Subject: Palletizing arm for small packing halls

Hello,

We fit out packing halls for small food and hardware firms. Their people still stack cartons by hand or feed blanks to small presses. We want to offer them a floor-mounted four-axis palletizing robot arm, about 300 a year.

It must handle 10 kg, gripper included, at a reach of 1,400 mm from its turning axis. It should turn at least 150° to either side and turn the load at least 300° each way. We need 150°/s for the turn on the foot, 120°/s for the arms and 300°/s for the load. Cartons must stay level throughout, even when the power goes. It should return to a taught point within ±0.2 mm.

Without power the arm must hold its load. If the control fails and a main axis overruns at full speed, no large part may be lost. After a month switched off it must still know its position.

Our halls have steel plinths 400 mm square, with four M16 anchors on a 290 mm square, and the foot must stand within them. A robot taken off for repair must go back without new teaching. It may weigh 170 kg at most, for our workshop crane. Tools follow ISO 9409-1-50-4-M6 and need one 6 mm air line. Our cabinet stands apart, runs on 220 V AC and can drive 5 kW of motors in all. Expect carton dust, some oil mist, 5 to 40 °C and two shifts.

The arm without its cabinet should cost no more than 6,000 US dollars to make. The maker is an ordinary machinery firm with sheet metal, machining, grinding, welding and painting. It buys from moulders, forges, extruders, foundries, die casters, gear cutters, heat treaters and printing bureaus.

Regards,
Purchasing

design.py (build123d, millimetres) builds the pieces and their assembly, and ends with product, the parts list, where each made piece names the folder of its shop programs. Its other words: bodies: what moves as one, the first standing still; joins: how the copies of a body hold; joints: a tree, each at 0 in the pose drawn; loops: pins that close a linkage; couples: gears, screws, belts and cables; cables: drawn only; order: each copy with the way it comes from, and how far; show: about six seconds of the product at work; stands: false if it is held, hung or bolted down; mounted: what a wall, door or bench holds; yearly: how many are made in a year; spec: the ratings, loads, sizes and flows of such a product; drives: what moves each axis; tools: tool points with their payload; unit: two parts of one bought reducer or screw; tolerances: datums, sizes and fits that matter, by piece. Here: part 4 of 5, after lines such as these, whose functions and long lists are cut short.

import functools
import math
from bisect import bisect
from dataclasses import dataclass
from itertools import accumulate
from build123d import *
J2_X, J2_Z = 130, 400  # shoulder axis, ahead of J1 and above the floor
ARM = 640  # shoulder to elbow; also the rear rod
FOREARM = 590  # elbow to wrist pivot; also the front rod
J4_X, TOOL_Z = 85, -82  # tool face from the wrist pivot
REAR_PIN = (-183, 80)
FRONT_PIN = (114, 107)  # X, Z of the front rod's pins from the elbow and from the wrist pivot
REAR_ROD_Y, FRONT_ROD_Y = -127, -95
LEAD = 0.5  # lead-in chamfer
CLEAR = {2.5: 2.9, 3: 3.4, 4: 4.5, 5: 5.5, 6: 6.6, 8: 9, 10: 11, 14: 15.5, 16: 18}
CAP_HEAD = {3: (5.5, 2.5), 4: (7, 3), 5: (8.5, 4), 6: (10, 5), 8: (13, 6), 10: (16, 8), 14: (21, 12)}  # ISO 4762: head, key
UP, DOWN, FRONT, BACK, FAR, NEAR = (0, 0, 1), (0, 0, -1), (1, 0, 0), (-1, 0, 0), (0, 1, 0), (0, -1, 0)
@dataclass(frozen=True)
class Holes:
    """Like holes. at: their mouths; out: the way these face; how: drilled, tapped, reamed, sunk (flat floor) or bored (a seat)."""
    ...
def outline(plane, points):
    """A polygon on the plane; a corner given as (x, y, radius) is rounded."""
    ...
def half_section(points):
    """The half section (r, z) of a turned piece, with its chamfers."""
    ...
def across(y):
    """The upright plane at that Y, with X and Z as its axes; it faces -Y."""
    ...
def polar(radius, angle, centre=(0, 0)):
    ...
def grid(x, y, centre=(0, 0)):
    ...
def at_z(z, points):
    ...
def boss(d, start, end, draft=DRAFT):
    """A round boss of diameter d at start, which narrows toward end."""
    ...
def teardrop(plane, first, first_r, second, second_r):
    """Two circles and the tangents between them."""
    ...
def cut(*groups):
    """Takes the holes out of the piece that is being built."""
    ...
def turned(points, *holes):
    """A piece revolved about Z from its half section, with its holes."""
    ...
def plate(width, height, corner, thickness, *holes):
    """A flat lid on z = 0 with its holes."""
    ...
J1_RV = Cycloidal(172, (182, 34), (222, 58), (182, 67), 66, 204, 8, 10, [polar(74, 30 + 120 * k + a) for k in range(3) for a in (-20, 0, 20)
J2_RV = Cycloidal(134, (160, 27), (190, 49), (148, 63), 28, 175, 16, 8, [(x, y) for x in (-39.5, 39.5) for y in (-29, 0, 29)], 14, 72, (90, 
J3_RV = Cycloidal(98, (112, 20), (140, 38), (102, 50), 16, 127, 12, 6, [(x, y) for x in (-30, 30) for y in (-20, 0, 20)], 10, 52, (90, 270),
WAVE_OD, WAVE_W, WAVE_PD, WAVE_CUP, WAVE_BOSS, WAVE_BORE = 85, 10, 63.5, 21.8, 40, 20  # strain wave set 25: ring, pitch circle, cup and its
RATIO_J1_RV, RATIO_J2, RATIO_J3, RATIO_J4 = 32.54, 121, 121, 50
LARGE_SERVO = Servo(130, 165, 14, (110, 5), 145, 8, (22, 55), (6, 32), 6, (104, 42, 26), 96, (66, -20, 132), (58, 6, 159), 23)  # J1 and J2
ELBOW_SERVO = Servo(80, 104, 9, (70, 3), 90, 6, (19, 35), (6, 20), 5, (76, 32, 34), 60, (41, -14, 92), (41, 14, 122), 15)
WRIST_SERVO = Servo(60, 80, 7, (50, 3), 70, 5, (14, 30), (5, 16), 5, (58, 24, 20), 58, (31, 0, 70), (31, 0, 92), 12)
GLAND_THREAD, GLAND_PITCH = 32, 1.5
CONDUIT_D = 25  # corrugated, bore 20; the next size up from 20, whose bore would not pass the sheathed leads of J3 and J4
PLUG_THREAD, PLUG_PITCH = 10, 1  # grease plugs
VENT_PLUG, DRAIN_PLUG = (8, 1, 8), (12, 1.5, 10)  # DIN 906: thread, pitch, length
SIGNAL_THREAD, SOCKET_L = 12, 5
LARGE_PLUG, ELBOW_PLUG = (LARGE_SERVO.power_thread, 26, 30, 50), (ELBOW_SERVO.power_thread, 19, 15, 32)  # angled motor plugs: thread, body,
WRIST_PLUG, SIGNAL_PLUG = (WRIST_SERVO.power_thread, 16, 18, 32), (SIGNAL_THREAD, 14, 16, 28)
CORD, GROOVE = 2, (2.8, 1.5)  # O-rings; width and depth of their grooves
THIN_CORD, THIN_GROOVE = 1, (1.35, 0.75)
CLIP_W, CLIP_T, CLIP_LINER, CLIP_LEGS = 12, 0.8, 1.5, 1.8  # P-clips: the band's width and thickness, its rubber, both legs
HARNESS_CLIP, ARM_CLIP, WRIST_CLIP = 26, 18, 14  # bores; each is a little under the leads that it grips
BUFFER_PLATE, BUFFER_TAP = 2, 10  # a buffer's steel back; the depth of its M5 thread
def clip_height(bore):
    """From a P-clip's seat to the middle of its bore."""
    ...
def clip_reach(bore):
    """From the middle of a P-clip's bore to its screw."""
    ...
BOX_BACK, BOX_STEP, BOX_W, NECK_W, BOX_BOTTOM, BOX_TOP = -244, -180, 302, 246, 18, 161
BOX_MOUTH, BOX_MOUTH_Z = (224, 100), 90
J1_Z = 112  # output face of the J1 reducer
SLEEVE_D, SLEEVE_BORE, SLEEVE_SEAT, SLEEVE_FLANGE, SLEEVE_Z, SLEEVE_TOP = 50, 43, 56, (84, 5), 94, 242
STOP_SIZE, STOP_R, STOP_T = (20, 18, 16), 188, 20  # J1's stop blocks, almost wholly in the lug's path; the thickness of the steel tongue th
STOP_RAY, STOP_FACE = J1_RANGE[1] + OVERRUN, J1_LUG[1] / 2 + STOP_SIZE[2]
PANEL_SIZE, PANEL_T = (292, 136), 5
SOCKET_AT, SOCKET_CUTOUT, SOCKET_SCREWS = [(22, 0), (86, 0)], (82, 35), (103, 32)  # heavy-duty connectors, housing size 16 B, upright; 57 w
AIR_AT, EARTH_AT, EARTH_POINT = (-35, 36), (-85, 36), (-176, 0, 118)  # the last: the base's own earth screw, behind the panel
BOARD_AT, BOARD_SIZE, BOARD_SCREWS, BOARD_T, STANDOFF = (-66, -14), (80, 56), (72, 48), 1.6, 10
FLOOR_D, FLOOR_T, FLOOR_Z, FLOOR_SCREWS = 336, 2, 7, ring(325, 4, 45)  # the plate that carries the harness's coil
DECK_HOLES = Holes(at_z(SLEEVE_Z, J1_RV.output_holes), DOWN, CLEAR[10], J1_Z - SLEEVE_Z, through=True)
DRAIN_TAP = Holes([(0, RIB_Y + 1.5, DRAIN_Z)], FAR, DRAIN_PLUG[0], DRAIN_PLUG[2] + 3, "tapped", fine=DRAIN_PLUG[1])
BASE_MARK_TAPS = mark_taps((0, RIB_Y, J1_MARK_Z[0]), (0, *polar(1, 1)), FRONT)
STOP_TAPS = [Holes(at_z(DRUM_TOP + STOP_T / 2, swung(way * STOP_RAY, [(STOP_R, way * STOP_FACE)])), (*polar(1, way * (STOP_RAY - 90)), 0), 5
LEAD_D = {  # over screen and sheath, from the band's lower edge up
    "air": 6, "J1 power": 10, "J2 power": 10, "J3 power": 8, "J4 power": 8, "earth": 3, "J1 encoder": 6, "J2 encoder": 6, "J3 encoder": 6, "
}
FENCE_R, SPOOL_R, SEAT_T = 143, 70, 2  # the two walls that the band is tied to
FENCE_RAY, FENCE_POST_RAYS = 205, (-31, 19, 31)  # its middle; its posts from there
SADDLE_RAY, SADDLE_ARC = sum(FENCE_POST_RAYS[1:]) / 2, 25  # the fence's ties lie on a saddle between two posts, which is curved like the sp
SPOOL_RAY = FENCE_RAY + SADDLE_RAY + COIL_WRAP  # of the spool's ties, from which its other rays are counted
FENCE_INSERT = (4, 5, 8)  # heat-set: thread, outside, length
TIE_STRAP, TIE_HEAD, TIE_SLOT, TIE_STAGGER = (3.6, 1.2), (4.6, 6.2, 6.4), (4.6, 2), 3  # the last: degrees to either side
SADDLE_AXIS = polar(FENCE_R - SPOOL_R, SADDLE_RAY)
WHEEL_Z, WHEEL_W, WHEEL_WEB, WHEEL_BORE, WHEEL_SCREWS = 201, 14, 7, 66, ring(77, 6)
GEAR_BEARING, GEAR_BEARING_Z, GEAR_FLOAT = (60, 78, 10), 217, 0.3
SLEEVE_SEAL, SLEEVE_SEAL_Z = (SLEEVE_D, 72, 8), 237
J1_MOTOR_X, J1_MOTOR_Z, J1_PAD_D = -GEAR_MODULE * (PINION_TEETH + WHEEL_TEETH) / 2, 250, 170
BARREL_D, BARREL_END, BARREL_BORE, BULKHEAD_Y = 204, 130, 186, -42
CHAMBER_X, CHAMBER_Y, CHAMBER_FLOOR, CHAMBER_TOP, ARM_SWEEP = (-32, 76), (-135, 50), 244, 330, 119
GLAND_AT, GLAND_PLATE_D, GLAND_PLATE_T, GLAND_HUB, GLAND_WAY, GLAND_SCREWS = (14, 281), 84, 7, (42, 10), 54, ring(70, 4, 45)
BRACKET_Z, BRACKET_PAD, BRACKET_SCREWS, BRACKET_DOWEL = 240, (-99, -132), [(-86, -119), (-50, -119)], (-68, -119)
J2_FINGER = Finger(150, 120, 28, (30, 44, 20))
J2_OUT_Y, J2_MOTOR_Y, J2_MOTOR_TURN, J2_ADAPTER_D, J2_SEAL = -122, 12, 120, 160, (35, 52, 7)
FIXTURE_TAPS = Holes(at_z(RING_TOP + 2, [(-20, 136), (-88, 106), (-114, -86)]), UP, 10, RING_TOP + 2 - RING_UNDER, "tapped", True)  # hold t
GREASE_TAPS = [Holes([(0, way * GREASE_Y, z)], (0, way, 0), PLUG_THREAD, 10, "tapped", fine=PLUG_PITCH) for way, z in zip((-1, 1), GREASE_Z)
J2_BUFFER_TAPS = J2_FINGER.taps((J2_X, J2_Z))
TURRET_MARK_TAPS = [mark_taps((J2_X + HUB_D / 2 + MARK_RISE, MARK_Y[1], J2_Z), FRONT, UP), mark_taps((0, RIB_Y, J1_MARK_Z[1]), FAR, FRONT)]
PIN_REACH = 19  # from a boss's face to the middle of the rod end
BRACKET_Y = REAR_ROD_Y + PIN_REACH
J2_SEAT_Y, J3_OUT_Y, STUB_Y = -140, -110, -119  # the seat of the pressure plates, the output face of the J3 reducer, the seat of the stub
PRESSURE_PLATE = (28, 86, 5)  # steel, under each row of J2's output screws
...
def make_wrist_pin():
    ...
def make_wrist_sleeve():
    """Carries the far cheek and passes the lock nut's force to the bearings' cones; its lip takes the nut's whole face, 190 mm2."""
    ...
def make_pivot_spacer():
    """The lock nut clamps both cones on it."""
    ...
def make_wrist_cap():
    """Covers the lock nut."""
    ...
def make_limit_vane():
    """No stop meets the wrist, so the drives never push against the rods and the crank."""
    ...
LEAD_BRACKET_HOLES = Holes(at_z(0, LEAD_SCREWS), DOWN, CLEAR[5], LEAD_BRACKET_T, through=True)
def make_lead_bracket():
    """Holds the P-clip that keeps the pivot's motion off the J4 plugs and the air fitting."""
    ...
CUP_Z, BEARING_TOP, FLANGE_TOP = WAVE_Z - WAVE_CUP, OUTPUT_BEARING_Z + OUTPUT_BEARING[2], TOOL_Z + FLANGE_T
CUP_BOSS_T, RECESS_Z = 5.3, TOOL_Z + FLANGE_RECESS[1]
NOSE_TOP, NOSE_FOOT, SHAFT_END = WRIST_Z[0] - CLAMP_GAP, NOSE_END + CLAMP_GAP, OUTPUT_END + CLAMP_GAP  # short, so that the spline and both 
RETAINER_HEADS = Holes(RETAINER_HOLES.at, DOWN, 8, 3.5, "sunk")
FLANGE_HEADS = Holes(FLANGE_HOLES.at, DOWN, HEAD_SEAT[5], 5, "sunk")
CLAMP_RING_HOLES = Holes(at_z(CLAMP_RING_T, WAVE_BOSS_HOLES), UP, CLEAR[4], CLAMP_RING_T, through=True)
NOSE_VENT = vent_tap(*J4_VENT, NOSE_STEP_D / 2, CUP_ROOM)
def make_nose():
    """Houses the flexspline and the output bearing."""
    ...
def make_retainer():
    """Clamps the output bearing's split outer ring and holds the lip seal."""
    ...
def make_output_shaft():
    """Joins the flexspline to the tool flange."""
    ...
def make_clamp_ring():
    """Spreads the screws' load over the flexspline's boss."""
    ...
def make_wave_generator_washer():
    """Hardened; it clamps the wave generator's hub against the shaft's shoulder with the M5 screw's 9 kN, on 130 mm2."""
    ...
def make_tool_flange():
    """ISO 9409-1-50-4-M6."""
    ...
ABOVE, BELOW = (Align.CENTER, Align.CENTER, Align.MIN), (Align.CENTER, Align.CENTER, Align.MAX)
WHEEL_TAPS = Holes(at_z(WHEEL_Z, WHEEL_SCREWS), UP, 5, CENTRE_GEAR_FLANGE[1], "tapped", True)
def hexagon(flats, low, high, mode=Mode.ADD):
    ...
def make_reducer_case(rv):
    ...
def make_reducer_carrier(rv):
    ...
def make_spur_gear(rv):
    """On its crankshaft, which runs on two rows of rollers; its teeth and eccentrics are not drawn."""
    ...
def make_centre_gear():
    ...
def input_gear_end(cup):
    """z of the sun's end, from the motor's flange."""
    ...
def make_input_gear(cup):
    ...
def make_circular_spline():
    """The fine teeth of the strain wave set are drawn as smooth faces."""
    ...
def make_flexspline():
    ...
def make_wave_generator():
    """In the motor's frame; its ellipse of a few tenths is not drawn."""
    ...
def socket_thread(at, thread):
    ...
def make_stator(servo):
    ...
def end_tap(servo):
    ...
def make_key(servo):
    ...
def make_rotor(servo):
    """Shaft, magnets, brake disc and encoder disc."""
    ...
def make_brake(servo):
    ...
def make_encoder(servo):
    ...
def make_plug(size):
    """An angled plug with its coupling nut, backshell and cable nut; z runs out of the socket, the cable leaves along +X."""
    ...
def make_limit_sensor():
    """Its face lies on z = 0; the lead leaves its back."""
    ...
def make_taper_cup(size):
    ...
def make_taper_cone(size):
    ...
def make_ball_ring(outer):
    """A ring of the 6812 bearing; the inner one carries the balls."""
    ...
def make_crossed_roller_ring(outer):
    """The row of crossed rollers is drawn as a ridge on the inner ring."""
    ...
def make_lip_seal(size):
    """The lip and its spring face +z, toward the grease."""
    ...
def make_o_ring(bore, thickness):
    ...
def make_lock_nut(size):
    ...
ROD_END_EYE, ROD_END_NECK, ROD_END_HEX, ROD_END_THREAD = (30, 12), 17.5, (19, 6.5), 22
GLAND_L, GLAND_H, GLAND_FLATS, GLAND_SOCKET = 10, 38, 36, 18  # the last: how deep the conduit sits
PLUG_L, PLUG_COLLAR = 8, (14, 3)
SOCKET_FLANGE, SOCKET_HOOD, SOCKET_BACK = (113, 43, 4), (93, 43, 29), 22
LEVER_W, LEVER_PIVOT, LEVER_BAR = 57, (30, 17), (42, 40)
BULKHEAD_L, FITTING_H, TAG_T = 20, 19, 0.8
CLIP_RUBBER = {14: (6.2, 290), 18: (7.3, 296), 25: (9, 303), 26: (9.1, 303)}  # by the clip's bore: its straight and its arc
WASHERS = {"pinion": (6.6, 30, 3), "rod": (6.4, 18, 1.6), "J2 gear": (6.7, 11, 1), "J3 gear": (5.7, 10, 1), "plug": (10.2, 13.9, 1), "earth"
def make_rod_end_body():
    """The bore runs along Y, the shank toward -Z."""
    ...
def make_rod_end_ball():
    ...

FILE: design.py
def make_conduit_gland(grip, socket=0):
    """Its nut closes a rubber insert on the leads; a conduit fitting also has a socket, whose claws hold the conduit by its ribs."""
    r, dome, height = GLAND_THREAD / 2, GLAND_FLATS / 2 - 1, GLAND_H if socket else GLAND_H - 10
    mouth = CONDUIT_D / 2 + 0.3 if socket else grip / 2
    with BuildPart() as gland:
        hexagon(GLAND_FLATS, 0, 6)
        revolve(half_section([(0, -GLAND_L), (r, -GLAND_L, 0.7), (r, 8), (dome, 8), (dome, height - 6), (mouth + 1.5, height), (0, height)]), axis=Axis.Z)
        cut(Holes([(0, 0, height)], UP, grip, height + GLAND_L, through=True), Holes([(0, 0, -GLAND_L)], DOWN, GLAND_THREAD - 6, GLAND_L + 4, "sunk"))
        if socket:
            cut(Holes([(0, 0, height)], UP, 2 * mouth, socket, "sunk"))
    return gland.part

def make_grease_plug():
    """DIN 908."""
    r, (collar, height) = PLUG_THREAD / 2, PLUG_COLLAR
    with BuildPart() as plug:
        add(turned([(0, -PLUG_L), (r, -PLUG_L, 0.7), (r, 0), (collar / 2, 0), (collar / 2, height, LEAD), (0, height)]))
        hexagon(5, height - 5, height, Mode.SUBTRACT)
    return plug.part


def make_pipe_plug(size):
    """DIN 906; its thread's taper is not drawn."""
    d, _, length = size
    with BuildPart() as plug:
        add(turned([(0, -length), (d / 2, -length, 0.6), (d / 2, 0), (0, 0)]))
        hexagon(d / 2, -length / 2, 0, Mode.SUBTRACT)
    return plug.part


def make_panel_connector():
    """Housing size 16 B with its insert and both locking levers."""
    (length, width, height), (long, wide) = SOCKET_HOOD, SOCKET_CUTOUT
    with BuildPart() as housing:
        add(plate(*SOCKET_FLANGE[:2], 4, SOCKET_FLANGE[2], Holes(at_z(SOCKET_FLANGE[2], grid(*SOCKET_SCREWS)), UP, CLEAR[4], SOCKET_FLANGE[2], through=True)))
        add(plate(length, width - 1, 5, height))
        with Locations((0, 0, 8)):
            add(plate(long, wide, 3, height), mode=Mode.SUBTRACT)
        with Locations((0, 0, -SOCKET_BACK)):
            add(plate(long - 8, wide - 8, 2, SOCKET_BACK + height - 4))
        with Locations((0, 0, height - 4)):
            with GridLocations(8.5, 8, 8, 3):
                Cylinder(1.5, 10, align=BELOW, mode=Mode.SUBTRACT)
        for way in (-1, 1):
            pivot, bar = ((way * x, z) for x, z in (LEVER_PIVOT, LEVER_BAR))
            for (x, z), d in ((pivot, 5), (bar, 8)):
                add(boss(d, (x, -LEVER_W / 2, z), (x, LEVER_W / 2, z), 0))
            for y in (2 - LEVER_W / 2, LEVER_W / 2):
                extrude(teardrop(across(y), pivot, 7, bar, 4.5), amount=2)
    return housing.part


def make_air_fitting(thread, length):
    """A push-in fitting for 6 mm tube; the bulkhead union has a second socket in its long thread."""
    with BuildPart() as fitting:
        add(turned([(0, -length), (thread / 2, -length, 0.6), (thread / 2, 0), (5.9, 0), (5.9, FITTING_H - 2.5, 0.6), (4, FITTING_H - 2.5), (4, FITTING_H - 1.4), (5, FITTING_H - 1.4), (5, FITTING_H), (0, FITTING_H)]))
        hexagon(max(12, thread + 3), 0, 4)
        Cylinder(1.5, 4 * FITTING_H, mode=Mode.SUBTRACT)
        cut(Holes([(0, 0, FITTING_H)], UP, 6.2, 15, "sunk"), *([Holes([(0, 0, -length)], DOWN, 6.2, 15, "sunk")] if thread > 6 else []))
    return fitting.part


def make_standoff():
    with BuildPart() as standoff:
        hexagon(5.5, 0, STANDOFF)
        Cylinder(1.5, 6, align=BELOW)
        cut(Holes([(0, 0, STANDOFF)], UP, 3, 6, "sunk"))
    return standoff.part


def post_taps(length):
    return [Holes([(0, 0, z)], out, 5, 11, "tapped") for z, out in ((0, DOWN), (length, UP))]


def make_clip_post(length):
    with BuildPart() as post:
        hexagon(POST_FLATS, 0, length)
        cut(*post_taps(length))
    return post.part


def make_earth_tag():
    with BuildPart() as tag:
        extrude(teardrop(Plane.XY, (0, 0), 6, (14, 0), 2.5), amount=TAG_T)
        add(boss(5, (10, 0, 2.6), (18, 0, 2.6), 0))
        Hole(3.2)
    return tag.part


def make_clip_band(bore):
    """A P-clip: the bundle runs along Y above the origin, the screw stands at +X."""
    r, bend = bore / 2 + CLIP_LINER + CLIP_T / 2, 1.5 + CLIP_T / 2
    middle, leg, end = r + CLIP_T / 2, CLIP_LEGS - CLIP_T / 2, clip_reach(bore) + CLIP_W / 2
    fall = math.degrees(math.asin((middle - leg - bend) / (r + bend)))
    knee = polar(r + bend, fall)[0]
    with BuildPart() as band:
        with BuildLine(Plane.XZ) as path:
            Line((end, CLIP_T / 2), (0, CLIP_T / 2))
            CenterArc((0, middle), r, -90, -270 - fall)
            CenterArc((knee, leg + bend), bend, 180 - fall, 90 + fall)
            Line((knee, leg), (end, leg))
        with BuildSketch(Plane((end, 0, CLIP_T / 2), x_dir=FAR, z_dir=BACK)):
            Rectangle(CLIP_W, CLIP_T)
        sweep(path=path.line)
        with Locations((clip_reach(bore), 0)):
            Cylinder(5.3 / 2, 10, mode=Mode.SUBTRACT)
        fillet(band.edges().filter_by(Axis.Z).group_by(Axis.X)[-1], 0.4 * CLIP_W)
    return band.part


def make_clip_liner(bore):
    """A rubber channel that grips the band's edges."""
    straight, arc = CLIP_RUBBER[bore]
    with BuildPart() as liner:
        with BuildSketch(Plane.YZ) as channel:
            with Locations((0, CLIP_LINER / 2)):
                Rectangle(CLIP_W + 2.4, 2 * CLIP_T + CLIP_LINER)
            with Locations((0, CLIP_T / 2)):
                Rectangle(CLIP_W + 0.1, CLIP_T + 0.1, mode=Mode.SUBTRACT)
            with Locations((0, -0.5)):
                Rectangle(CLIP_W - 4, 1.2, mode=Mode.SUBTRACT)
        extrude(amount=straight)
        revolve(channel.sketch, axis=Axis((0, 0, clip_height(bore)), FAR), revolution_arc=arc)
        split(bisect_by=Plane.XY)
    return liner.part


def make_cable_tie(d):
    """Drawn tight round two leads that lie one on the other along Y, and round the wall behind them; it sinks into their sheaths."""
    width, t = TIE_STRAP
    with BuildPart() as tie:
        for grow, mode in ((t / 2, Mode.ADD), (-t / 2, Mode.SUBTRACT)):
            back, side, bend = -SEAT_T - t / 2 - grow, d + grow, d / 2 + grow
            extrude(outline(Plane.XZ, [(back, -side, 1 + grow), (side, -side, bend), (side, side, bend), (back, side, 1 + grow)]), amount=width / 2, both=True, mode=mode)
        with Locations((-SEAT_T - 0.2, 0, 0)):
            Box(*TIE_HEAD, align=(Align.MAX, Align.CENTER, Align.CENTER))
    return tie.part


def make_insert(thread, outside, length):
    return turned([(thread / 2, -length), (outside / 2, -length), (outside / 2, 0), (thread / 2, 0)])


def make_grommet(size):
    hole, bore, flange = size[0] / 2, size[1] / 2, size[0] / 2 + 1.5
    return turned([(bore, -1.5), (flange, -1.5, 0.7), (flange, 0), (hole, 0), (hole, COLLAR_T), (flange, COLLAR_T), (flange, COLLAR_T + 1.5, 0.7), (bore, COLLAR_T + 1.5)])


def make_buffer(size):
    """Polyurethane bonded to a steel back, on which the screw bears. The blow goes through it into its seat; the screw only keeps it there."""
    mouth, height = [(0, 0, size[2])], size[2]
    return plate(*size[:2], 3, height, Holes(mouth, UP, CLEAR[5], height, through=True), Holes(mouth, UP, 10, height - BUFFER_PLATE, "sunk"))


# ================================================================ Bought: fasteners
BUTTON_HEAD = {2.5: (4.7, 1.4, 1.5), 4: (7.6, 2.2, 2.5), 5: (9.5, 2.75, 3)}  # ISO 7380: diameter, height, key
FLAT_HEAD = (6.72, 1.86, 2)  # ISO 10642, M3


@functools.cache
def make_screw(standard, d, length):
    r, tip = d / 2, min(0.12 * d, 0.6)
    if standard == "ISO4762":
        (head, key), top = CAP_HEAD[d], d
        shape = [(r, 0), (head / 2, 0), (head / 2, top, 0.1 * d)]
    elif standard == "ISO7380":
        head, top, key = BUTTON_HEAD[d]
        shape = [(r, 0), (head / 2, 0), (head / 2, 0.2 * top), (0.4 * head, 0.65 * top), (0.25 * head, top)]
    elif standard == "ISO10642":
        (head, deep, key), top = FLAT_HEAD, 0
        shape = [(r, -deep), (head / 2, 0)]
    else:
        key, top, shape = r, 0, [(r, 0)]
    with BuildPart() as screw:
        add(turned([(0, -length), (r, -length, tip), *shape, (0, top)]))
        hexagon(key, top - 0.5 * d, top, Mode.SUBTRACT)
    return screw.part


def make_nut(d, flats, height):
    with BuildPart() as nut:
        hexagon(flats, 0, height)
        revolve(half_section([(d / 2, 0), (0.58 * flats, 0, 0.05 * flats), (0.58 * flats, height, 0.05 * flats), (d / 2, height)]), axis=Axis.Z, mode=Mode.INTERSECT)
    return nut.part


def make_washer(bore, outside, thickness):
    return turned([(bore / 2, 0), (outside / 2, 0), (outside / 2, thickness), (bore / 2, thickness)])


def make_dowel(d, length):
    return turned([(0, 0), (d / 2, 0, 0.1 * d), (d / 2, length, 0.1 * d), (0, length)])


# ================================================================ Where the pieces stand
def far(y, x=0, z=0):
    """A place on a shoulder-parallel axis, with its own z toward +Y."""
    return Plane((x, y, z), x_dir=FRONT, z_dir=FAR).location


def near(y, x=0, z=0):
    return Plane((x, y, z), x_dir=FRONT, z_dir=NEAR).location


def up(z):
    return Pos(0, 0, z)


def spin(angle):
    return Rot(0, 0, angle)


FLIP = Rot(180, 0, 0)
FACING = spin(-90)  # the robot's frame in the product's
SHOULDER = FACING * Pos(J2_X, 0, J2_Z)
ELBOW = SHOULDER * up(ARM)
PIVOT = ELBOW * Pos(FOREARM, 0, 0)
HAND = PIVOT * Pos(J4_X, 0, 0)
PANEL = FACING * Plane((BOX_BACK, 0, BOX_MOUTH_Z), x_dir=NEAR, z_dir=BACK).location
CONNECTORS = [PANEL * Pos(*at, PANEL_T) * spin(90) for at in SOCKET_AT]
BATTERY_LID, EARTH = PANEL * Pos(*BOARD_AT, PANEL_T), PANEL * Pos(*EARTH_AT) * FLIP
BOARD = BATTERY_LID * up(-STANDOFF) * FLIP
FLOOR, FENCE, SPOOL = FACING * up(FLOOR_Z) * FLIP, FACING * spin(FENCE_RAY), FACING * spin(SPOOL_RAY)
TURRET_CLIP = FACING * near(CHAMBER_Y[1] - POST_L, 0, POST_Z)
CONDUIT_CLIP, ARM_LEAD_CLIP = (SHOULDER * far(y, 0, z) for y, z in zip(ARM_CLIP_Y, ARM_CLIP_Z))
LEAD_BRACKET, WRIST_LEAD_CLIP = PIVOT * up(WRIST_Z[0] - LEAD_BRACKET_T), PIVOT * Pos(*WRIST_CLIP_AT, WRIST_Z[0]) * spin(WRIST_CLIP_TURN)
EARTH_POINTS = [FACING * Plane(EARTH_POINT, x_dir=FAR, z_dir=BACK).location, SHOULDER * far(ARM_EARTH_Y, *ARM_EARTH_AT) * spin(-90)]
EARTH_TAGS = [EARTH, *(p * up(WASHERS["earth"][2]) for p in EARTH_POINTS)]
SLEEVE, WHEEL = FACING * up(SLEEVE_Z), FACING * up(WHEEL_Z)
LINERS = [SLEEVE * up(SLEEVE_L), SLEEVE * up(-SLEEVE_FLANGE[1]) * FLIP]
STOPS = [FACING * Plane(taps.at[0], x_dir=(*polar(1, way * STOP_RAY), 0), z_dir=taps.out).location for taps, way in zip(STOP_TAPS, (-1, 1))]
J1_UNIT, J2_UNIT, J3_UNIT = FACING * up(J1_Z), SHOULDER * far(J2_OUT_Y), ELBOW * far(J3_OUT_Y)
J2_CUP, J3_CUP = SHOULDER * far(J2_ADAPTER.y), ELBOW * far(J3_ADAPTER.y)
J1_SHAFT = FACING * Pos(J1_MOTOR_X, 0, J1_MOTOR_Z)
J1_MOTOR, J2_MOTOR, J3_MOTOR, J4_MOTOR = J1_SHAFT * spin(90), SHOULDER * far(J2_MOTOR_Y) * spin(J2_MOTOR_TURN), ELBOW * far(J3_MOTOR_Y), HAND * spin(180)
GEAR_ENDS = [motor * up(input_gear_end(cup)) * FLIP for motor, cup in ((J2_MOTOR, J2_ADAPTER), (J3_MOTOR, J3_ADAPTER))]
PINION, WAVE_END = J1_SHAFT * up(LARGE_SERVO.shoulder - PINION_L), HAND * up(-WRIST_SERVO.shaft[1] - 0.5) * FLIP
GEAR_BEARING_PLACE, BUILT_IN_BEARING = FACING * up(GEAR_BEARING_Z), J1_UNIT * up(J1_RV.spigot[1] - GEAR_BEARING[2])
CAP, COLLAR, STUB, CRANK_LID = SHOULDER * far(BARREL_END), ELBOW * far(ROOT_END), ELBOW * near(STUB_Y), ELBOW * near(CRANK_HUB_Y[0])
GLAND_PLATE, LEAD_PLATE = FACING * near(CHAMBER_Y[0], *GLAND_AT), FACING * far(CHAMBER_Y[1], *GLAND_AT)
POST = LEAD_PLATE * Pos(*POST_HOLE.at[0][:2], -POST_L)
LARGE_GROMMETS, GROMMETS = ([LEAD_PLATE * Pos(at), COLLAR * Pos(beside)] for (at, _), beside in zip(LEAD_GROMMETS, COLLAR_GROMMETS))
PRESSURE_PLATES = [SHOULDER * near(J2_SEAT_Y, x) for x, z in J2_RV.output_holes if z == 0]
LIDS = [*(SHOULDER * far(ARM_LID_Y, 0, z) for z in ARM_WINDOWS), *(ELBOW * far(FOREARM_LID_Y, *at) for at in FOREARM_WINDOWS)]
GLANDS = [GLAND_PLATE * up(GLAND_HUB[1]), *(p * up(LID_T) for p in LIDS[1:])]
MARK_TAPS = [(FACING, TURRET_MARK_TAPS[0]), *((SHOULDER, taps) for taps in ARM_MARK_TAPS), (ELBOW, FOREARM_MARK_TAPS), (FACING, BASE_MARK_TAPS), (FACING, TURRET_MARK_TAPS[1])]
MARKS = [frame * Plane((Vector(taps.at[0]) + Vector(taps.at[1])) / 2, x_dir=(Vector(taps.at[1]) - Vector(taps.at[0])).cross(Vector(taps.out)), z_dir=taps.out).location for frame, taps in MARK_TAPS]
BUFFERS, ELBOW_BUFFERS = ([frame * Plane(taps.at[0], x_dir=Vector(taps.out).cross(Vector(FAR)), z_dir=taps.out).location for taps in pair] for frame, pair in ((FACING, J2_BUFFER_TAPS), (ELBOW, J3_BUFFER_TAPS)))
GREASE_PLUGS = [*(FACING * taps.places()[0] for taps in GREASE_TAPS), *(SHOULDER * taps.places()[0] for taps in (J2_PLUG_TAP, J3_PLUG_TAP))]
VENT_PLUGS = [frame * taps.places(-0.4)[0] for frame, taps in ((J2_CUP, J2_ADAPTER.vent), (J3_CUP, J3_ADAPTER.vent), (HAND, NOSE_VENT))]
DRAIN = FACING * DRAIN_TAP.places(-0.6)[0]
CRANK_BEARINGS = [ELBOW * near(CRANK_SHOULDER[0]), ELBOW * far(CRANK_SHOULDER[1])]
PIVOT_BEARINGS = [PIVOT * near(-PIVOT_SHOULDER), PIVOT * far(PIVOT_SHOULDER)]
WRIST_PIN, WRIST_CAP, CLAMP_RING = PIVOT * far(-CHEEK_FACE) * spin(180), PIVOT * far(CHEEK_FACE + VANE_T) * spin(180), HAND * up(CUP_Z + CUP_BOSS_T)
LIMIT_SENSOR, SENSOR_SEAT = PIVOT * far(CHEEK_FACE - SENSOR_GAP, -SENSOR_R), PIVOT * far(SENSOR_BOSS[1], -SENSOR_R)
AIR_IN, AIR_OUT = PANEL * Pos(*AIR_AT, PANEL_T), PIVOT * Pos(AIR_WAY.at[0])
PINS = [
    SHOULDER * near(BRACKET_Y, *REAR_PIN),
    ELBOW * far(REAR_ROD_Y - PIN_REACH, *REAR_PIN) * spin(180),
    ELBOW * far(FRONT_ROD_Y - PIN_REACH, *FRONT_PIN) * spin(180),
    PIVOT * near(HORN_Y[0], *FRONT_PIN),
]
REAR_ROD, FRONT_ROD = SHOULDER * Pos(REAR_PIN[0], REAR_ROD_Y, REAR_PIN[1]), ELBOW * Pos(FRONT_PIN[0], FRONT_ROD_Y, FRONT_PIN[1]) * Rot(0, 90, 0)
RIGHT_EYES, LEFT_EYES = [REAR_ROD * Rot(0, 180, 0), FRONT_ROD * Rot(0, 180, 0)], [REAR_ROD * up(ARM), FRONT_ROD * up(FOREARM)]
STUD, JAM = up(-STUD_AT) * Rot(0, 180, 0), up(-ROD_END_L - JAM_NUT[1])
MOTORS = [(J1_MOTOR, LARGE_SERVO, DOWN), (J2_MOTOR, LARGE_SERVO, DOWN), (J3_MOTOR, ELBOW_SERVO, DOWN), (J4_MOTOR, WRIST_SERVO, NEAR)]
POWER_PLUGS = [motor * Plane(servo.power_socket, x_dir=outlet, z_dir=FRONT).location for motor, servo, outlet in MOTORS]
ENCODER_PLUGS = [motor * Plane(servo.encoder_socket, x_dir=outlet, z_dir=FRONT).location for motor, servo, outlet in MOTORS]
PIN_BODIES = ["turret", "crank", "crank", "wrist"]


def on(body, frame, holes, lift=0):
    """A batch of screws: the body that carries them, and their places."""
    return body, [frame * p for p in holes.places(lift)]


def clip_screws(body, bore, *clips):
    return body, [clip * Pos(clip_reach(bore), 0, CLIP_LEGS) for clip in clips]


def case_screws(body, frame, rv):
    return on(body, frame, Holes(at_z(rv.neck[1], rv.case_holes), DOWN, rv.bolt, 0))


def motor_screws(body, frame, servo):
    return on(body, frame, Holes(at_z(servo.flange, servo.holes()), UP, servo.bolt, 0))


# Cap screws are of class 12.9. All screws but those that earth, and both lock nuts, are set with thread locker; the plugs, and the screws that enter the J4 gear room, with thread sealant
SCREWS = {  # standard, thread, length, batches
    "Panel screw": ("ISO4762", 5, 12, on("base", PANEL, PANEL_HOLES)),
    "Battery lid screw": ("ISO4762", 4, 10, on("base", BATTERY_LID, HATCH_HOLES)),
    "Clip screw": (
        "ISO4762", 5, 10, on("turret", LEAD_PLATE, POST_HOLE), on("turret", FACING, FORK_HOLE),
        on("lower arm", SHOULDER, ARM_CLIP_TAPS, CLIP_LEGS), clip_screws("wrist", WRIST_CLIP, WRIST_LEAD_CLIP),
    ),
    "Lead bracket screw": ("ISO4762", 5, 12, on("wrist", LEAD_BRACKET, LEAD_BRACKET_HOLES)),
    "Floor screw": ("ISO7380", 4, 10, on("base", FLOOR, FLOOR_HOLES), on("base", FLOOR, FENCE_HOLES)),
    "Tongue screw": ("ISO4762", 10, 35, on("base", FACING, TONGUE_HOLES)),
    "Connector screw": ("ISO4762", 4, 8, on("base", PANEL, SOCKET_TAPS, SOCKET_FLANGE[2])),
    "Board screw": ("ISO4762", 3, 6, on("base", BOARD, BOARD_HOLES)),
    "Earth stud": ("ISO4762", 6, 12, on("base", PANEL, EARTH_TAP)),
    "Earth screw": ("ISO4762", 6, 10, *((body, [p * up(TAG_T)]) for body, p in zip(("base", "lower arm"), EARTH_TAGS[1:]))),
    "Stop screw": ("ISO7380", 5, 10, *(on("base", FACING, taps, BUFFER_PLATE) for taps in STOP_TAPS)),
    "Sleeve screw": ("ISO4762", 5, 12, on("base", SLEEVE, SLEEVE_HOLES)),
    "J1 output screw": ("ISO4762", 10, 35, on("base", FACING, DECK_HOLES)),
    "J1 case screw": ("ISO4762", 10, 40, case_screws("turret", J1_UNIT, J1_RV)),
    "Wheel screw": ("ISO4762", 5, 12, on("centre gear", WHEEL, WHEEL_HOLES)),
    "Pinion screw": ("ISO4762", 6, 16, ("J1 rotor", [PINION * FLIP * up(WASHERS["pinion"][2])])),
    "Large motor screw": ("ISO4762", 8, 25, motor_screws("turret", J1_MOTOR, LARGE_SERVO), motor_screws("turret", J2_MOTOR, LARGE_SERVO)),
    "Gland plate screw": ("ISO4762", 4, 12, on("turret", GLAND_PLATE, GLAND_PLATE_HEADS, -GLAND_PLATE_HEADS.depth)),
    "Lead plate screw": ("ISO7380", 4, 10, on("turret", LEAD_PLATE, LEAD_PLATE_HOLES)),
    "Fixture plug": ("ISO4026", 10, 10, on("turret", FACING, FIXTURE_TAPS, -1.5)),
    "Bracket screw": ("ISO4762", 8, 25, on("turret", FACING, FOOT_HOLES)),
    "J2 case screw": ("ISO4762", 8, 40, case_screws("turret", J2_UNIT, J2_RV)),
    "J2 gear screw": ("ISO4762", 6, 25, ("J2 rotor", [GEAR_ENDS[0] * up(WASHERS["J2 gear"][2])])),
    "Shoulder cap screw": ("ISO4762", 5, 20, on("turret", CAP, CAP_HOLES)),
    "J2 output screw": ("ISO4762", 14, 50, on("lower arm", SHOULDER, J2_WEB_HOLES, PRESSURE_PLATE[2])),
    "Buffer screw": ("ISO7380", 5, 10, *(on("turret", FACING, taps, BUFFER_PLATE) for taps in J2_BUFFER_TAPS), *(on("forearm", ELBOW, taps, BUFFER_PLATE) for taps in J3_BUFFER_TAPS)),
    "Mark screw": ("ISO7380", 2.5, 5, *(on(body, p, MARK_HOLES) for body, p in zip(("turret", "lower arm", "lower arm", "forearm", "base", "turret"), MARKS))),
    "Lid screw": ("ISO7380", 4, 12, *(on(body, p, LID_HOLES) for body, p in zip(("lower arm", "lower arm", "forearm", "forearm"), LIDS))),
    "J3 case screw": ("ISO4762", 6, 35, case_screws("forearm", J3_UNIT, J3_RV)),
    "J3 gear screw": ("ISO4762", 5, 20, ("J3 rotor", [GEAR_ENDS[1] * up(WASHERS["J3 gear"][2])])),
    "J3 motor screw": ("ISO4762", 6, 20, motor_screws("forearm", J3_MOTOR, ELBOW_SERVO)),
    "Collar screw": ("ISO7380", 4, 10, on("forearm", COLLAR, COLLAR_HOLES)),
    "J3 output screw": ("ISO4762", 10, 30, on("lower arm", STUB, STUB_HOLES)),
    "Disc screw": ("ISO10642", 3, 10, on("crank", CRANK_LID, CRANK_CAP_HOLES), on("wrist", WRIST_PIN, PIVOT_HEAD_HOLES)),
    "Wrist cap screw": ("ISO10642", 3, 20, on("wrist", WRIST_CAP, FAR_CAP_HOLES)),
    "Pin screw": ("ISO4762", 4, 12, *(on(body, p, PIN_HEADS, -PIN_HEADS.depth) for body, p in zip(PIN_BODIES, PINS))),
    "Eye screw": ("ISO4762", 6, 12, *((body, [p * up(PIN_BALL + ROD_END_W + WASHERS["rod"][2])]) for body, p in zip(PIN_BODIES, PINS))),
    "Spline screw": ("ISO4762", 4, 30, on("wrist", PIVOT, WAVE_HOLES)),
    "J4 motor screw": ("ISO4762", 5, 16, motor_screws("wrist", J4_MOTOR, WRIST_SERVO)),

    "Wave generator screw": ("ISO4762", 5, 12, ("J4 rotor", [WAVE_END * up(WAVE_WASHER[2])])),
    "Flexspline screw": ("ISO4762", 4, 12, on("flange", CLAMP_RING, CLAMP_RING_HOLES)),
    "Retainer screw": ("ISO4762", 3, 10, on("wrist", HAND, RETAINER_HEADS, -RETAINER_HEADS.depth)),
    "Flange screw": ("ISO4762", 5, 16, on("flange", HAND, FLANGE_HEADS, -FLANGE_HEADS.depth)),
}
UNITS = (("J1", J1_RV, J1_UNIT), ("J2", J2_RV, J2_UNIT), ("J3", J3_RV, J3_UNIT))
O_RINGS = {  # bore, cord, places
    "Sleeve O-ring": (SLEEVE_RING, CORD, SLEEVE * up(SLEEVE_GROOVE_Z + GROOVE[0] / 2)),
    "J1 motor O-ring": (LARGE_SERVO.pilot[0], CORD, J1_SHAFT * up(-GROOVE[1] / 2)),
    **{f"{axis} grease O-ring": (CRANK_POCKET_D - 2 * CORD, CORD, *(SHOULDER * p for p in pockets.places(-GROOVE[1] / 2))) for axis, pockets in (("J2", J2_POCKETS), ("J3", J3_POCKETS))},
    **{f"{axis} output O-ring": (rv.output_ring, CORD, unit * up(GROOVE[1] / 2)) for axis, rv, unit in UNITS},
    **{f"{axis} case O-ring": (rv.case_ring, CORD, unit * up(rv.flange[1] - GROOVE[1] / 2)) for axis, rv, unit in UNITS},
    "J4 motor O-ring": (WRIST_SERVO.pilot[0], THIN_CORD, HAND * up(-THIN_GROOVE[1] / 2)),
    "Spline O-ring": (WAVE_OD, CORD, HAND * up(NOSE_TOP + GROOVE[1] / 2)),
    "Retainer O-ring": (OUTPUT_BEARING[1], THIN_CORD, HAND * up(NOSE_END + THIN_GROOVE[1] / 2)),
    "Flange O-ring": (OUTPUT_BEARING[0] - 0.5, THIN_CORD, HAND * up(OUTPUT_BEARING_Z - THIN_GROOVE[0] / 2)),
}
BRACKET_DOWEL_SIZE, FLANGE_DOWEL_SIZE = (6, 16), (4, 12)


def screws(name):
    return each([p for _, places in SCREWS[name][3:] for p in places], make_screw(*SCREWS[name][:3]))


def o_rings(name):
    return each(O_RINGS[name][2:], make_o_ring(*O_RINGS[name][:2]))


def ties(name):
    """Those round leads as thick as the one named: on the fence, then on the spool."""
    places = [seat * spin(ray) * Pos(SPOOL_R, 0, z) for seat in (FENCE * Location(SADDLE_AXIS, SADDLE_RAY), SPOOL) for d, ray, z in TIES if d == LEAD_D[name]]
    return each(places, make_cable_tie(LEAD_D[name]))


def each(places, piece):
    return [place * piece for place in places]


if __name__ == "__main__":
    assembly = Compound(children=[
        FACING * make_base(),  # Base-1
        PANEL * make_connector_panel(),  # Connector panel-1
        CONNECTORS[0] * make_panel_connector(),  # Signal connector-1
        CONNECTORS[1] * make_panel_connector(),  # Power connector-1
        AIR_IN * make_air_fitting(AIR_TAP.d, BULKHEAD_L),  # Air bulkhead-1
        *each(EARTH_TAGS, make_earth_tag()),  # Earth tag
        *each(EARTH_POINTS, make_washer(*WASHERS["earth"])),  # Earth washer
        EARTH * up(TAG_T) * make_nut(6, 10, 5.2),  # Earth nut-1
        BATTERY_LID * make_battery_lid(),  # Battery lid-1
        *each([BATTERY_LID * Pos(x, y) * FLIP for x, y, _ in STANDOFF_TAPS.at], make_standoff()),  # Standoff
        BOARD * make_battery_board(),  # Battery board-1
        TURRET_CLIP * make_clip_band(HARNESS_CLIP),  # Clip band-1
        TURRET_CLIP * make_clip_liner(HARNESS_CLIP),  # Clip liner-1
        FLOOR * make_floor_plate(),  # Floor plate-1
        FENCE * up(FLOOR_Z) * make_slide_sheet(),  # Slide sheet-1
        FENCE * make_coil_fence(),  # Coil fence-1
        *each([FENCE * p for p in INSERT_SEATS.places()], make_insert(*FENCE_INSERT)),  # Fence insert
        FACING * make_spool_tube(),  # Spool tube-1
        SPOOL * up(SPOOL_WEB_Z) * make_spool_web(),  # Spool web-1
        SPOOL * make_spool_rim(),  # Spool rim-1
        FACING * make_spool_fork(),  # Spool fork-1
        *ties("J1 power"),  # Large tie
        *ties("J3 power"),  # Middle tie
        *ties("J1 encoder"),  # Small tie
        CONDUIT_CLIP * make_clip_band(CONDUIT_D),  # Conduit clip band-1
        CONDUIT_CLIP * make_clip_liner(CONDUIT_D),  # Conduit clip liner-1
        ARM_LEAD_CLIP * make_clip_band(ARM_CLIP),  # Arm clip band-1
        ARM_LEAD_CLIP * make_clip_liner(ARM_CLIP),  # Arm clip liner-1
        FACING * make_stop_tongue(),  # Stop tongue-1
        *each(STOPS, make_buffer(STOP_SIZE)),  # Stop block
        DRAIN * make_pipe_plug(DRAIN_PLUG),  # Drain plug-1
        SLEEVE * make_cable_sleeve(),  # Cable sleeve-1
        *each(LINERS, make_sleeve_liner()),  # Sleeve liner
        J1_UNIT * make_reducer_case(J1_RV),  # J1 reducer case-1
        J1_UNIT * make_reducer_carrier(J1_RV),  # J1 reducer carrier-1
        *each([J1_UNIT * Pos(at) for at in J1_RV.cranks], make_spur_gear(J1_RV)),  # J1 reducer spur gear
        FACING * make_centre_gear(),  # J1 reducer centre gear-1
        BUILT_IN_BEARING * make_ball_ring(True),  # J1 reducer bearing outer ring-1
        BUILT_IN_BEARING * make_ball_ring(False),  # J1 reducer bearing inner ring-1
        GEAR_BEARING_PLACE * make_ball_ring(True),  # Gear bearing outer ring-1
        GEAR_BEARING_PLACE * make_ball_ring(False),  # Gear bearing inner ring-1
        WHEEL * make_centre_wheel(),  # Centre wheel-1
        PINION * make_pinion(),  # Pinion-1
        PINION * FLIP * make_washer(*WASHERS["pinion"]),  # Pinion washer-1
        FACING * make_turret(),  # Turret-1
        FACING * up(SLEEVE_SEAL_Z) * FLIP * make_lip_seal(SLEEVE_SEAL),  # Sleeve seal-1
        *each([J1_MOTOR, J2_MOTOR], make_stator(LARGE_SERVO)),  # Large servo stator
        *each([J1_SHAFT, J2_MOTOR], make_rotor(LARGE_SERVO)),  # Large servo rotor
        *each([J1_MOTOR, J2_MOTOR], make_brake(LARGE_SERVO)),  # Large servo brake
        *each([J1_MOTOR, J2_MOTOR], make_encoder(LARGE_SERVO)),  # Large servo encoder
        *each([J1_SHAFT, J2_MOTOR], make_key(LARGE_SERVO)),  # Large servo key
        *each(POWER_PLUGS[:2], make_plug(LARGE_PLUG)),  # Large power plug
        POWER_PLUGS[2] * make_plug(ELBOW_PLUG),  # Elbow power plug-1
        POWER_PLUGS[3] * make_plug(WRIST_PLUG),  # Wrist power plug-1
        *each(ENCODER_PLUGS, make_plug(SIGNAL_PLUG)),  # Encoder plug
        *each(GREASE_PLUGS, make_washer(*WASHERS["plug"])),  # Plug seal
        *each([p * up(WASHERS["plug"][2]) for p in GREASE_PLUGS], make_grease_plug()),  # Grease plug
        *each(VENT_PLUGS, make_pipe_plug(VENT_PLUG)),  # Vent plug
        GLAND_PLATE * make_gland_plate(),  # Gland plate-1
        LEAD_PLATE * make_lead_plate(),  # Lead plate-1
        *each(LARGE_GROMMETS, make_grommet(LARGE_GROMMET)),  # Large grommet
        POST * make_clip_post(POST_L),  # Clip post-1
        *each(GLANDS[:3], make_conduit_gland(ARM_CLIP + 1, GLAND_SOCKET)),  # Conduit gland
        GLANDS[3] * make_conduit_gland(WRIST_CLIP + 1),  # Lead gland-1
        FACING * make_bracket_foot(),  # Bracket foot-1
        FACING * make_rod_bracket(),  # Rod bracket-1
        FACING * Pos(*BRACKET_DOWEL, BRACKET_Z - BRACKET_DOWEL_SIZE[1] / 2) * make_dowel(*BRACKET_DOWEL_SIZE),  # Bracket dowel-1
        J2_CUP * make_shoulder_adapter(),  # Shoulder adapter-1
        J2_CUP * up(J2_ADAPTER.seal_z + J2_SEAL[2]) * FLIP * make_lip_seal(J2_SEAL),  # J2 seal-1
        J2_UNIT * make_reducer_case(J2_RV),  # J2 reducer case-1
        J2_UNIT * make_reducer_carrier(J2_RV),  # J2 reducer carrier-1
        *each([J2_UNIT * Pos(at) for at in J2_RV.cranks], make_spur_gear(J2_RV)),  # J2 reducer spur gear
        J2_MOTOR * make_input_gear(J2_ADAPTER),  # J2 reducer input gear-1
        GEAR_ENDS[0] * make_washer(*WASHERS["J2 gear"]),  # J2 gear seal-1
        CAP * make_shoulder_cap(),  # Shoulder cap-1
        *each(BUFFERS, make_buffer(J2_FINGER.buffer)),  # Buffer
        *each(ELBOW_BUFFERS, make_buffer(J3_FINGER.buffer)),  # Elbow buffer
        *each(MARKS, make_zero_mark()),  # Zero mark
        SHOULDER * make_lower_arm(),  # Lower arm-1
        *each(PRESSURE_PLATES, make_pressure_plate()),  # Pressure plate
        LIDS[0] * make_blind_lid(),  # Blind lid-1
        *each(LIDS[1:], make_gland_lid()),  # Gland lid
        ELBOW * make_forearm(),  # Forearm-1
        J3_CUP * make_elbow_adapter(),  # Elbow adapter-1
        J3_CUP * up(J3_ADAPTER.seal_z + J3_SEAL[2]) * FLIP * make_lip_seal(J3_SEAL),  # J3 seal-1
        J3_UNIT * make_reducer_case(J3_RV),  # J3 reducer case-1
        J3_UNIT * make_reducer_carrier(J3_RV),  # J3 reducer carrier-1
        *each([J3_UNIT * Pos(at) for at in J3_RV.cranks], make_spur_gear(J3_RV)),  # J3 reducer spur gear
        J3_MOTOR * make_input_gear(J3_ADAPTER),  # J3 reducer input gear-1
        GEAR_ENDS[1] * make_washer(*WASHERS["J3 gear"]),  # J3 gear seal-1
        J3_MOTOR * make_stator(ELBOW_SERVO),  # Elbow servo stator-1
        J3_MOTOR * make_rotor(ELBOW_SERVO),  # Elbow servo rotor-1
        J3_MOTOR * make_brake(ELBOW_SERVO),  # Elbow servo brake-1
        J3_MOTOR * make_encoder(ELBOW_SERVO),  # Elbow servo encoder-1
        J3_MOTOR * make_key(ELBOW_SERVO),  # Elbow servo key-1
        COLLAR * make_motor_collar(),  # Motor collar-1
        *each(GROMMETS, make_grommet(GROMMET)),  # Grommet
        STUB * make_elbow_stub(),  # Elbow stub-1
        ELBOW * make_bell_crank(),  # Bell crank-1
        *each(CRANK_BEARINGS, make_taper_cup(CRANK_BEARING)),  # Crank bearing cup
        *each(CRANK_BEARINGS, make_taper_cone(CRANK_BEARING)),  # Crank bearing cone
        ELBOW * far(sum(CRANK_SHOULDER) / 2) * make_crank_spacer(),  # Crank spacer-1
        ELBOW * near(CRANK_HUB_Y[1]) * make_lip_seal(CRANK_SEAL),  # Crank seal-1
        STUB * up(STUB_BEARINGS[1]) * make_lock_nut(CRANK_NUT),  # Crank nut-1
        CRANK_LID * make_crank_cap(),  # Crank cap-1
        *each(PINS, make_rod_pin()),  # Rod pin
        *each([p * up(PIN_BALL + ROD_END_W) for p in PINS], make_washer(*WASHERS["rod"])),  # Eye washer
        REAR_ROD * up(TUBE_AT) * make_rear_tube(),  # Rear tube-1
        FRONT_ROD * up(TUBE_AT) * make_front_tube(),  # Front tube-1
        *each([p * STUD for p in RIGHT_EYES], make_rod_stud()),  # Right-hand stud
        *each([p * STUD for p in LEFT_EYES], make_rod_stud()),  # Left-hand stud
        *each([p * JAM for p in RIGHT_EYES], make_nut(ROD_END_BORE, *JAM_NUT)),  # Right-hand jam nut
        *each([p * JAM for p in LEFT_EYES], make_nut(ROD_END_BORE, *JAM_NUT)),  # Left-hand jam nut
        *each(RIGHT_EYES, make_rod_end_body()),  # Right-hand rod end
        *each(RIGHT_EYES, make_rod_end_ball()),  # Right-hand rod end ball
        *each(LEFT_EYES, make_rod_end_body()),  # Left-hand rod end
        *each(LEFT_EYES, make_rod_end_ball()),  # Left-hand rod end ball
        PIVOT * make_wrist(),  # Wrist-1
        *each(PIVOT_BEARINGS, make_taper_cup(PIVOT_BEARING)),  # Pivot bearing cup
        *each(PIVOT_BEARINGS, make_taper_cone(PIVOT_BEARING)),  # Pivot bearing cone
        PIVOT * far(0) * make_pivot_spacer(),  # Pivot spacer-1
        *each([PIVOT * far(-TIP_HALF), PIVOT * near(TIP_HALF)], make_lip_seal(PIVOT_SEAL)),  # Pivot seal
        WRIST_PIN * make_wrist_pin(),  # Wrist pin-1
        PIVOT * far(PIVOT_BACK) * make_wrist_sleeve(),  # Wrist sleeve-1
        PIVOT * far(PIVOT_NUT_Y) * make_lock_nut(PIVOT_NUT),  # Pivot nut-1
        WRIST_CAP * make_wrist_cap(),  # Wrist cap-1
        PIVOT * near(CHEEK_FACE + VANE_T) * make_limit_vane(),  # Limit vane-1
        LIMIT_SENSOR * make_limit_sensor(),  # Limit sensor-1
        SENSOR_SEAT * make_nut(SENSOR[0], *SENSOR_NUT),  # Sensor nut-1
        LEAD_BRACKET * make_lead_bracket(),  # Lead bracket-1
        WRIST_LEAD_CLIP * make_clip_band(WRIST_CLIP),  # Wrist clip band-1
        WRIST_LEAD_CLIP * make_clip_liner(WRIST_CLIP),  # Wrist clip liner-1
        AIR_OUT * make_air_fitting(AIR_WAY.d, 5),  # Air fitting-1
        J4_MOTOR * make_stator(WRIST_SERVO),  # Wrist servo stator-1
        HAND * make_rotor(WRIST_SERVO),  # Wrist servo rotor-1
        J4_MOTOR * make_brake(WRIST_SERVO),  # Wrist servo brake-1
        J4_MOTOR * make_encoder(WRIST_SERVO),  # Wrist servo encoder-1
        HAND * make_key(WRIST_SERVO),  # Wrist servo key-1
        HAND * make_wave_generator(),  # Wave generator-1
        WAVE_END * make_wave_generator_washer(),  # Wave generator washer-1
        HAND * up(WAVE_Z) * make_circular_spline(),  # Circular spline-1
        HAND * up(WAVE_Z) * make_flexspline(),  # Flexspline-1
        CLAMP_RING * make_clamp_ring(),  # Clamp ring-1
        HAND * make_output_shaft(),  # Output shaft-1
        HAND * make_nose(),  # Nose-1
        HAND * up(OUTPUT_BEARING_Z) * make_crossed_roller_ring(True),  # Output bearing outer ring-1
        HAND * up(OUTPUT_BEARING_Z) * make_crossed_roller_ring(False),  # Output bearing inner ring-1
        HAND * make_retainer(),  # Retainer-1
        HAND * up(RETAINER_END) * make_lip_seal(OUTPUT_SEAL),  # Output seal-1
        HAND * Pos(*FLANGE_DOWEL, OUTPUT_END - FLANGE_DOWEL_SIZE[1] / 2) * make_dowel(*FLANGE_DOWEL_SIZE),  # Flange dowel-1
        HAND * make_tool_flange(),  # Tool flange-1
        *o_rings("Sleeve O-ring"),  # Sleeve O-ring
        *o_rings("J1 output O-ring"),  # J1 output O-ring
        *o_rings("J1 case O-ring"),  # J1 case O-ring
        *o_rings("J2 output O-ring"),  # J2 output O-ring
        *o_rings("J2 case O-ring"),  # J2 case O-ring
        *o_rings("J3 output O-ring"),  # J3 output O-ring
        *o_rings("J3 case O-ring"),  # J3 case O-ring
        *o_rings("J1 motor O-ring"),  # J1 motor O-ring
        *o_rings("J2 grease O-ring"),  # J2 grease O-ring
        *o_rings("J3 grease O-ring"),  # J3 grease O-ring
        *o_rings("J4 motor O-ring"),  # J4 motor O-ring
        *o_rings("Spline O-ring"),  # Spline O-ring
        *o_rings("Retainer O-ring"),  # Retainer O-ring
        *o_rings("Flange O-ring"),  # Flange O-ring
        *screws("Panel screw"),  # Panel screw
        *screws("Battery lid screw"),  # Battery lid screw
        *screws("Clip screw"),  # Clip screw
        *screws("Lead bracket screw"),  # Lead bracket screw
        *screws("Floor screw"),  # Floor screw
        *screws("Tongue screw"),  # Tongue screw
        *screws("Connector screw"),  # Connector screw
        *screws("Board screw"),  # Board screw
        *screws("Earth stud"),  # Earth stud
        *screws("Earth screw"),  # Earth screw
        *screws("Stop screw"),  # Stop screw
        *screws("Sleeve screw"),  # Sleeve screw
        *screws("J1 output screw"),  # J1 output screw
        *screws("J1 case screw"),  # J1 case screw
        *screws("Wheel screw"),  # Wheel screw
        *screws("Pinion screw"),  # Pinion screw
        *screws("Large motor screw"),  # Large motor screw
        *screws("Gland plate screw"),  # Gland plate screw
        *screws("Lead plate screw"),  # Lead plate screw
        *screws("Fixture plug"),  # Fixture plug
        *screws("Bracket screw"),  # Bracket screw
        *screws("J2 case screw"),  # J2 case screw
        *screws("J2 gear screw"),  # J2 gear screw
        *screws("Shoulder cap screw"),  # Shoulder cap screw
        *screws("J2 output screw"),  # J2 output screw
        *screws("Buffer screw"),  # Buffer screw
        *screws("Mark screw"),  # Mark screw
        *screws("Lid screw"),  # Lid screw
        *screws("J3 case screw"),  # J3 case screw
        *screws("J3 gear screw"),  # J3 gear screw
        *screws("J3 motor screw"),  # J3 motor screw
        *screws("Collar screw"),  # Collar screw
        *screws("J3 output screw"),  # J3 output screw
        *screws("Disc screw"),  # Disc screw
        *screws("Wrist cap screw"),  # Wrist cap screw
        *screws("Pin screw"),  # Pin screw
        *screws("Eye screw"),  # Eye screw
        *screws("Spline screw"),  # Spline screw
        *screws("J4 motor screw"),  # J4 motor screw
        *screws("Wave generator screw"),  # Wave generator screw
        *screws("Flexspline screw"),  # Flexspline screw
        *screws("Retainer screw"),  # Retainer screw
        *screws("Flange screw"),  # Flange screw
    ])


# ================================================================ The product
BLUE, BLACK, BLACKENED = "#3d7cd0 paint", "#2e2b28 paint", "blackened steel"
CAST_ALLOY, BAR_ALLOY, MILD, TOUGH, GEAR_STEEL = "aluminium A356", "aluminium 6061-T6", "mild steel S235", "alloy steel 42CrMo4", "case-hardening steel 16MnCr5"  # the foundry delivers the A356 links in T6
SHEET_ALLOY, ANODISED = "aluminium 5052-H32", "anodised aluminium"

MADE = {
    "Base": ("cast iron", BLACK),
    "Connector panel": (MILD, BLACK),
    "Floor plate": (MILD, BLACK),
    "Slide sheet": ("acetal (POM)", "white plastic"),
    "Coil fence": ("PA12", "white plastic"),
    "Spool tube": (BAR_ALLOY, ANODISED),
    "Spool web": (SHEET_ALLOY, ANODISED),
    "Spool rim": (SHEET_ALLOY, ANODISED),
    "Spool fork": (MILD, "zinc steel"),
    "Stop tongue": (MILD, BLACK),
    "Battery lid": (BAR_ALLOY, BLACK),
    "Battery board": ("FR4", "green plastic"),
    "Cable sleeve": ("steel C45", "ground steel"),
    "Sleeve liner": ("acetal (POM)", "white plastic"),
    "Centre wheel": (GEAR_STEEL, "grey steel"),
    "Pinion": (GEAR_STEEL, "grey steel"),
    "Turret": ("ductile iron", BLUE),
    "Gland plate": (BAR_ALLOY, BLACK),
    "Lead plate": (MILD, BLACK),
    "Bracket foot": (MILD, BLACK),
    "Rod bracket": (MILD, BLACK),
    "Shoulder adapter": (BAR_ALLOY, "aluminium"),
    "Shoulder cap": (CAST_ALLOY, BLACK),
    "Zero mark": (BAR_ALLOY, "aluminium"),
    "Lower arm": (CAST_ALLOY, BLUE),
    "Pressure plate": ("steel C45", BLUE),
    "Blind lid": (BAR_ALLOY, BLUE),
    "Gland lid": (BAR_ALLOY, BLUE),
    "Forearm": (CAST_ALLOY, BLUE),
    "Elbow adapter": (BAR_ALLOY, "aluminium"),
    "Motor collar": (BAR_ALLOY, BLUE),
    "Elbow stub": (TOUGH, BLUE),
    "Bell crank": (CAST_ALLOY, BLUE),
    "Crank spacer": ("steel C45", "ground steel"),
    "Crank cap": (BAR_ALLOY, BLACK),
    "Rod pin": (TOUGH, BLACKENED),
    "Rear tube": (MILD, "chrome"),
    "Front tube": (MILD, "chrome"),
    "Right-hand stud": (MILD, "chrome"),
    "Left-hand stud": (MILD, "chrome"),
    "Wrist": (CAST_ALLOY, BLUE),
    "Wrist pin": (TOUGH, BLACKENED),
    "Pivot spacer": ("steel C45", "ground steel"),
    "Wrist sleeve": (TOUGH, "ground steel"),
    "Wrist cap": (BAR_ALLOY, BLACK),
    "Limit vane": (MILD, BLACK),
    "Lead bracket": (BAR_ALLOY, BLUE),
    "Wave generator washer": ("steel C45", "grey steel"),
    "Clamp ring": ("steel C45", "bright steel"),
    "Output shaft": (TOUGH, "bright steel"),
    "Nose": (BAR_ALLOY, BLUE),
    "Retainer": (BAR_ALLOY, BLUE),
    "Tool flange": (TOUGH, BLACKENED),
}


def bought(name, material, finish, grams, threads=()):
    return {"bought": name, "material": material, "finish": finish, "grams": grams, **({"threads": list(threads)} if threads else {})}


def thread(male, d, pitch, start, end, **more):
    return [{"male": male, "d": d, "pitch": pitch, "from": [0, 0, start], "to": [0, 0, end], **more}]


def reducer_pieces(axis, rv, ratio, torque, grams):
    name = f"{'hollow ' * (rv is J1_RV)}cycloidal reducer, {rv.flange[0]} across, {ratio} to 1, {torque} N m, with main bearings and lip seal"
    parts = [("case", ()), ("carrier", rv.output_taps.threads()), ("spur gear", ())]
    if rv is J1_RV:  # its maker fits this bearing before the spur gears, under which it lies
        name += ", with centre gear and with its lower bearing {} x {} x {} built in".format(*GEAR_BEARING)
        parts += [("centre gear", WHEEL_TAPS.threads()), ("bearing outer ring", ()), ("bearing inner ring", ())]
    else:
        parts += [("input gear", ())]
    return {f"{axis} reducer {part}": bought(name, "alloy steel", "grey steel" if part == "case" else "ground steel", g, threads) for (part, threads), g in zip(parts, grams)}


def servo_pieces(size, servo, rating, brake, grams):
    name = f"AC servo motor, {servo.frame} flange, {rating}, with shaft seal, 24 V spring-applied brake of {brake} N m and 23-bit absolute encoder"
    parts = [("stator", "steel", BLACK, ()), ("rotor", "steel", "bright steel", end_tap(servo).threads()), ("brake", "steel", BLACK, socket_thread(servo.power_socket, servo.power_thread)), ("encoder", "aluminium", BLACK, socket_thread(servo.encoder_socket, SIGNAL_THREAD))]
    width, length = servo.key
    key = bought(f"round-ended shaft key {width} x {width} x {length}, DIN 6885, as supplied with the motor", "steel C45", "bright steel", round(width * width * length * 0.0074))
    return {**{f"{size} servo {part}": bought(name, material, finish, g, threads) for (part, material, finish, threads), g in zip(parts, grams)}, f"{size} servo key": key}


def seal_piece(size, grams):
    return bought("rotary shaft seal {} x {} x {}, type A, nbr".format(*size), "rubber", "black rubber", grams)


def bearing_pieces(names, name, grams):
    return {piece: bought(name, "bearing steel 100Cr6", "ground steel", g) for piece, g in zip(names, grams)}


def rod_end_pieces(hand):
    name = f"rod end with lined ball, bore 12, tapped M12 {hand}-hand, ISO 12240-4 series K, 19 kN"
    tapped = thread(False, ROD_END_BORE, STUD_PITCH, -ROD_END_L, ROD_END_THREAD - ROD_END_L, hand=hand)
    return {f"{hand.title()}-hand rod end": bought(name, "steel", "chrome", 81, tapped), f"{hand.title()}-hand rod end ball": bought(name, "bearing steel", "chrome", 26)}


def plug_piece(name, d, grams):
    return bought(f"keyed angled plug M{d} x 1, {name}", "zinc", "black plastic", grams, thread(False, d, 1, 0.5, SOCKET_L))


def nut_piece(name, size, grams):
    return bought(f"shaft lock nut {name}, M{size[0]} x 1", "steel", "bright steel", grams, thread(False, size[0], 1, 0, size[2]))


def clip_pieces(name, bore):
    clip = f"long-legged P-clip {bore} mm, band {CLIP_W} wide, rubber-lined steel, M5 at {clip_reach(bore):g} mm"
    return {f"{name} band": bought(clip, "zinc steel", "zinc steel", round(2.5 + 0.27 * bore, 1)), f"{name} liner": {**bought(clip, "rubber", "black rubber", round(0.1 * bore, 1)), "flexible": True}}


def post_piece(length, grams):
    return bought(f"hexagon spacer M5 x {length}, {POST_FLATS} across flats, tapped at both ends", "steel", "zinc steel", grams, [t for taps in post_taps(length) for t in taps.threads()])


def grommet_piece(size, grams):
    return {**bought("slit rubber grommet for a {0} mm hole, {0} x {1}, 2 mm panel".format(*size), "rubber", "black rubber", grams), "flexible": True}


def pipe_plug_piece(size, grams):
    return bought("socket pipe plug DIN906 M{} x {}".format(*size), "steel", BLACKENED, grams, thread(True, *size[:2], 0, -size[2]))


def buffer_piece(size, grams):
    return bought("polyurethane buffer pad {} x {} x {}, 95 Shore A, on a steel back, for M5".format(*size), "polyurethane", "black plastic", grams)


GLAND_THREADS = thread(True, GLAND_THREAD, GLAND_PITCH, 0, -GLAND_L)
WAVE_SET = f"strain wave reducer, cup set of size 25 bored for a 14 mm shaft, {RATIO_J4} to 1, 39 N m"
BOUGHT = {
    **reducer_pieces("J1", J1_RV, RATIO_J1_RV, 490, (4600, 8700, 240, 570, 49, 55)),
    **reducer_pieces("J2", J2_RV, RATIO_J2, 412, (3700, 4950, 250, 250)),
    **reducer_pieces("J3", J3_RV, RATIO_J3, 167, (1850, 2250, 110, 110)),
    "Circular spline": bought(WAVE_SET, "cast iron", "grey steel", 210),
    "Flexspline": bought(WAVE_SET, "alloy steel", "bright steel", 84),
    "Wave generator": bought(WAVE_SET, "bearing steel", "bright steel", 160),
    **servo_pieces("Large", LARGE_SERVO, "220 V 1500 W, 6 N m at 2400 rpm, 18 N m and 3500 rpm at most", 12, (5000, 1900, 1600, 300)),
    **servo_pieces("Elbow", ELBOW_SERVO, "220 V 750 W, 2.4 N m at 3000 rpm, 7.2 N m and 5000 rpm at most", 3.2, (1650, 700, 650, 150)),
    **servo_pieces("Wrist", WRIST_SERVO, "220 V 400 W, 1.3 N m at 3000 rpm, 3.8 N m and 5000 rpm at most", 1.5, (850, 350, 380, 100)),
    "Large power plug": plug_piece("3 phases, earth and brake pair, 630 V 30 A", LARGE_SERVO.power_thread, 140),
    "Elbow power plug": plug_piece("3 phases, earth and brake pair, 630 V 14 A", ELBOW_SERVO.power_thread, 50),
    "Wrist power plug": plug_piece("3 phases, earth and brake pair, 630 V 8 A", WRIST_SERVO.power_thread, 32),
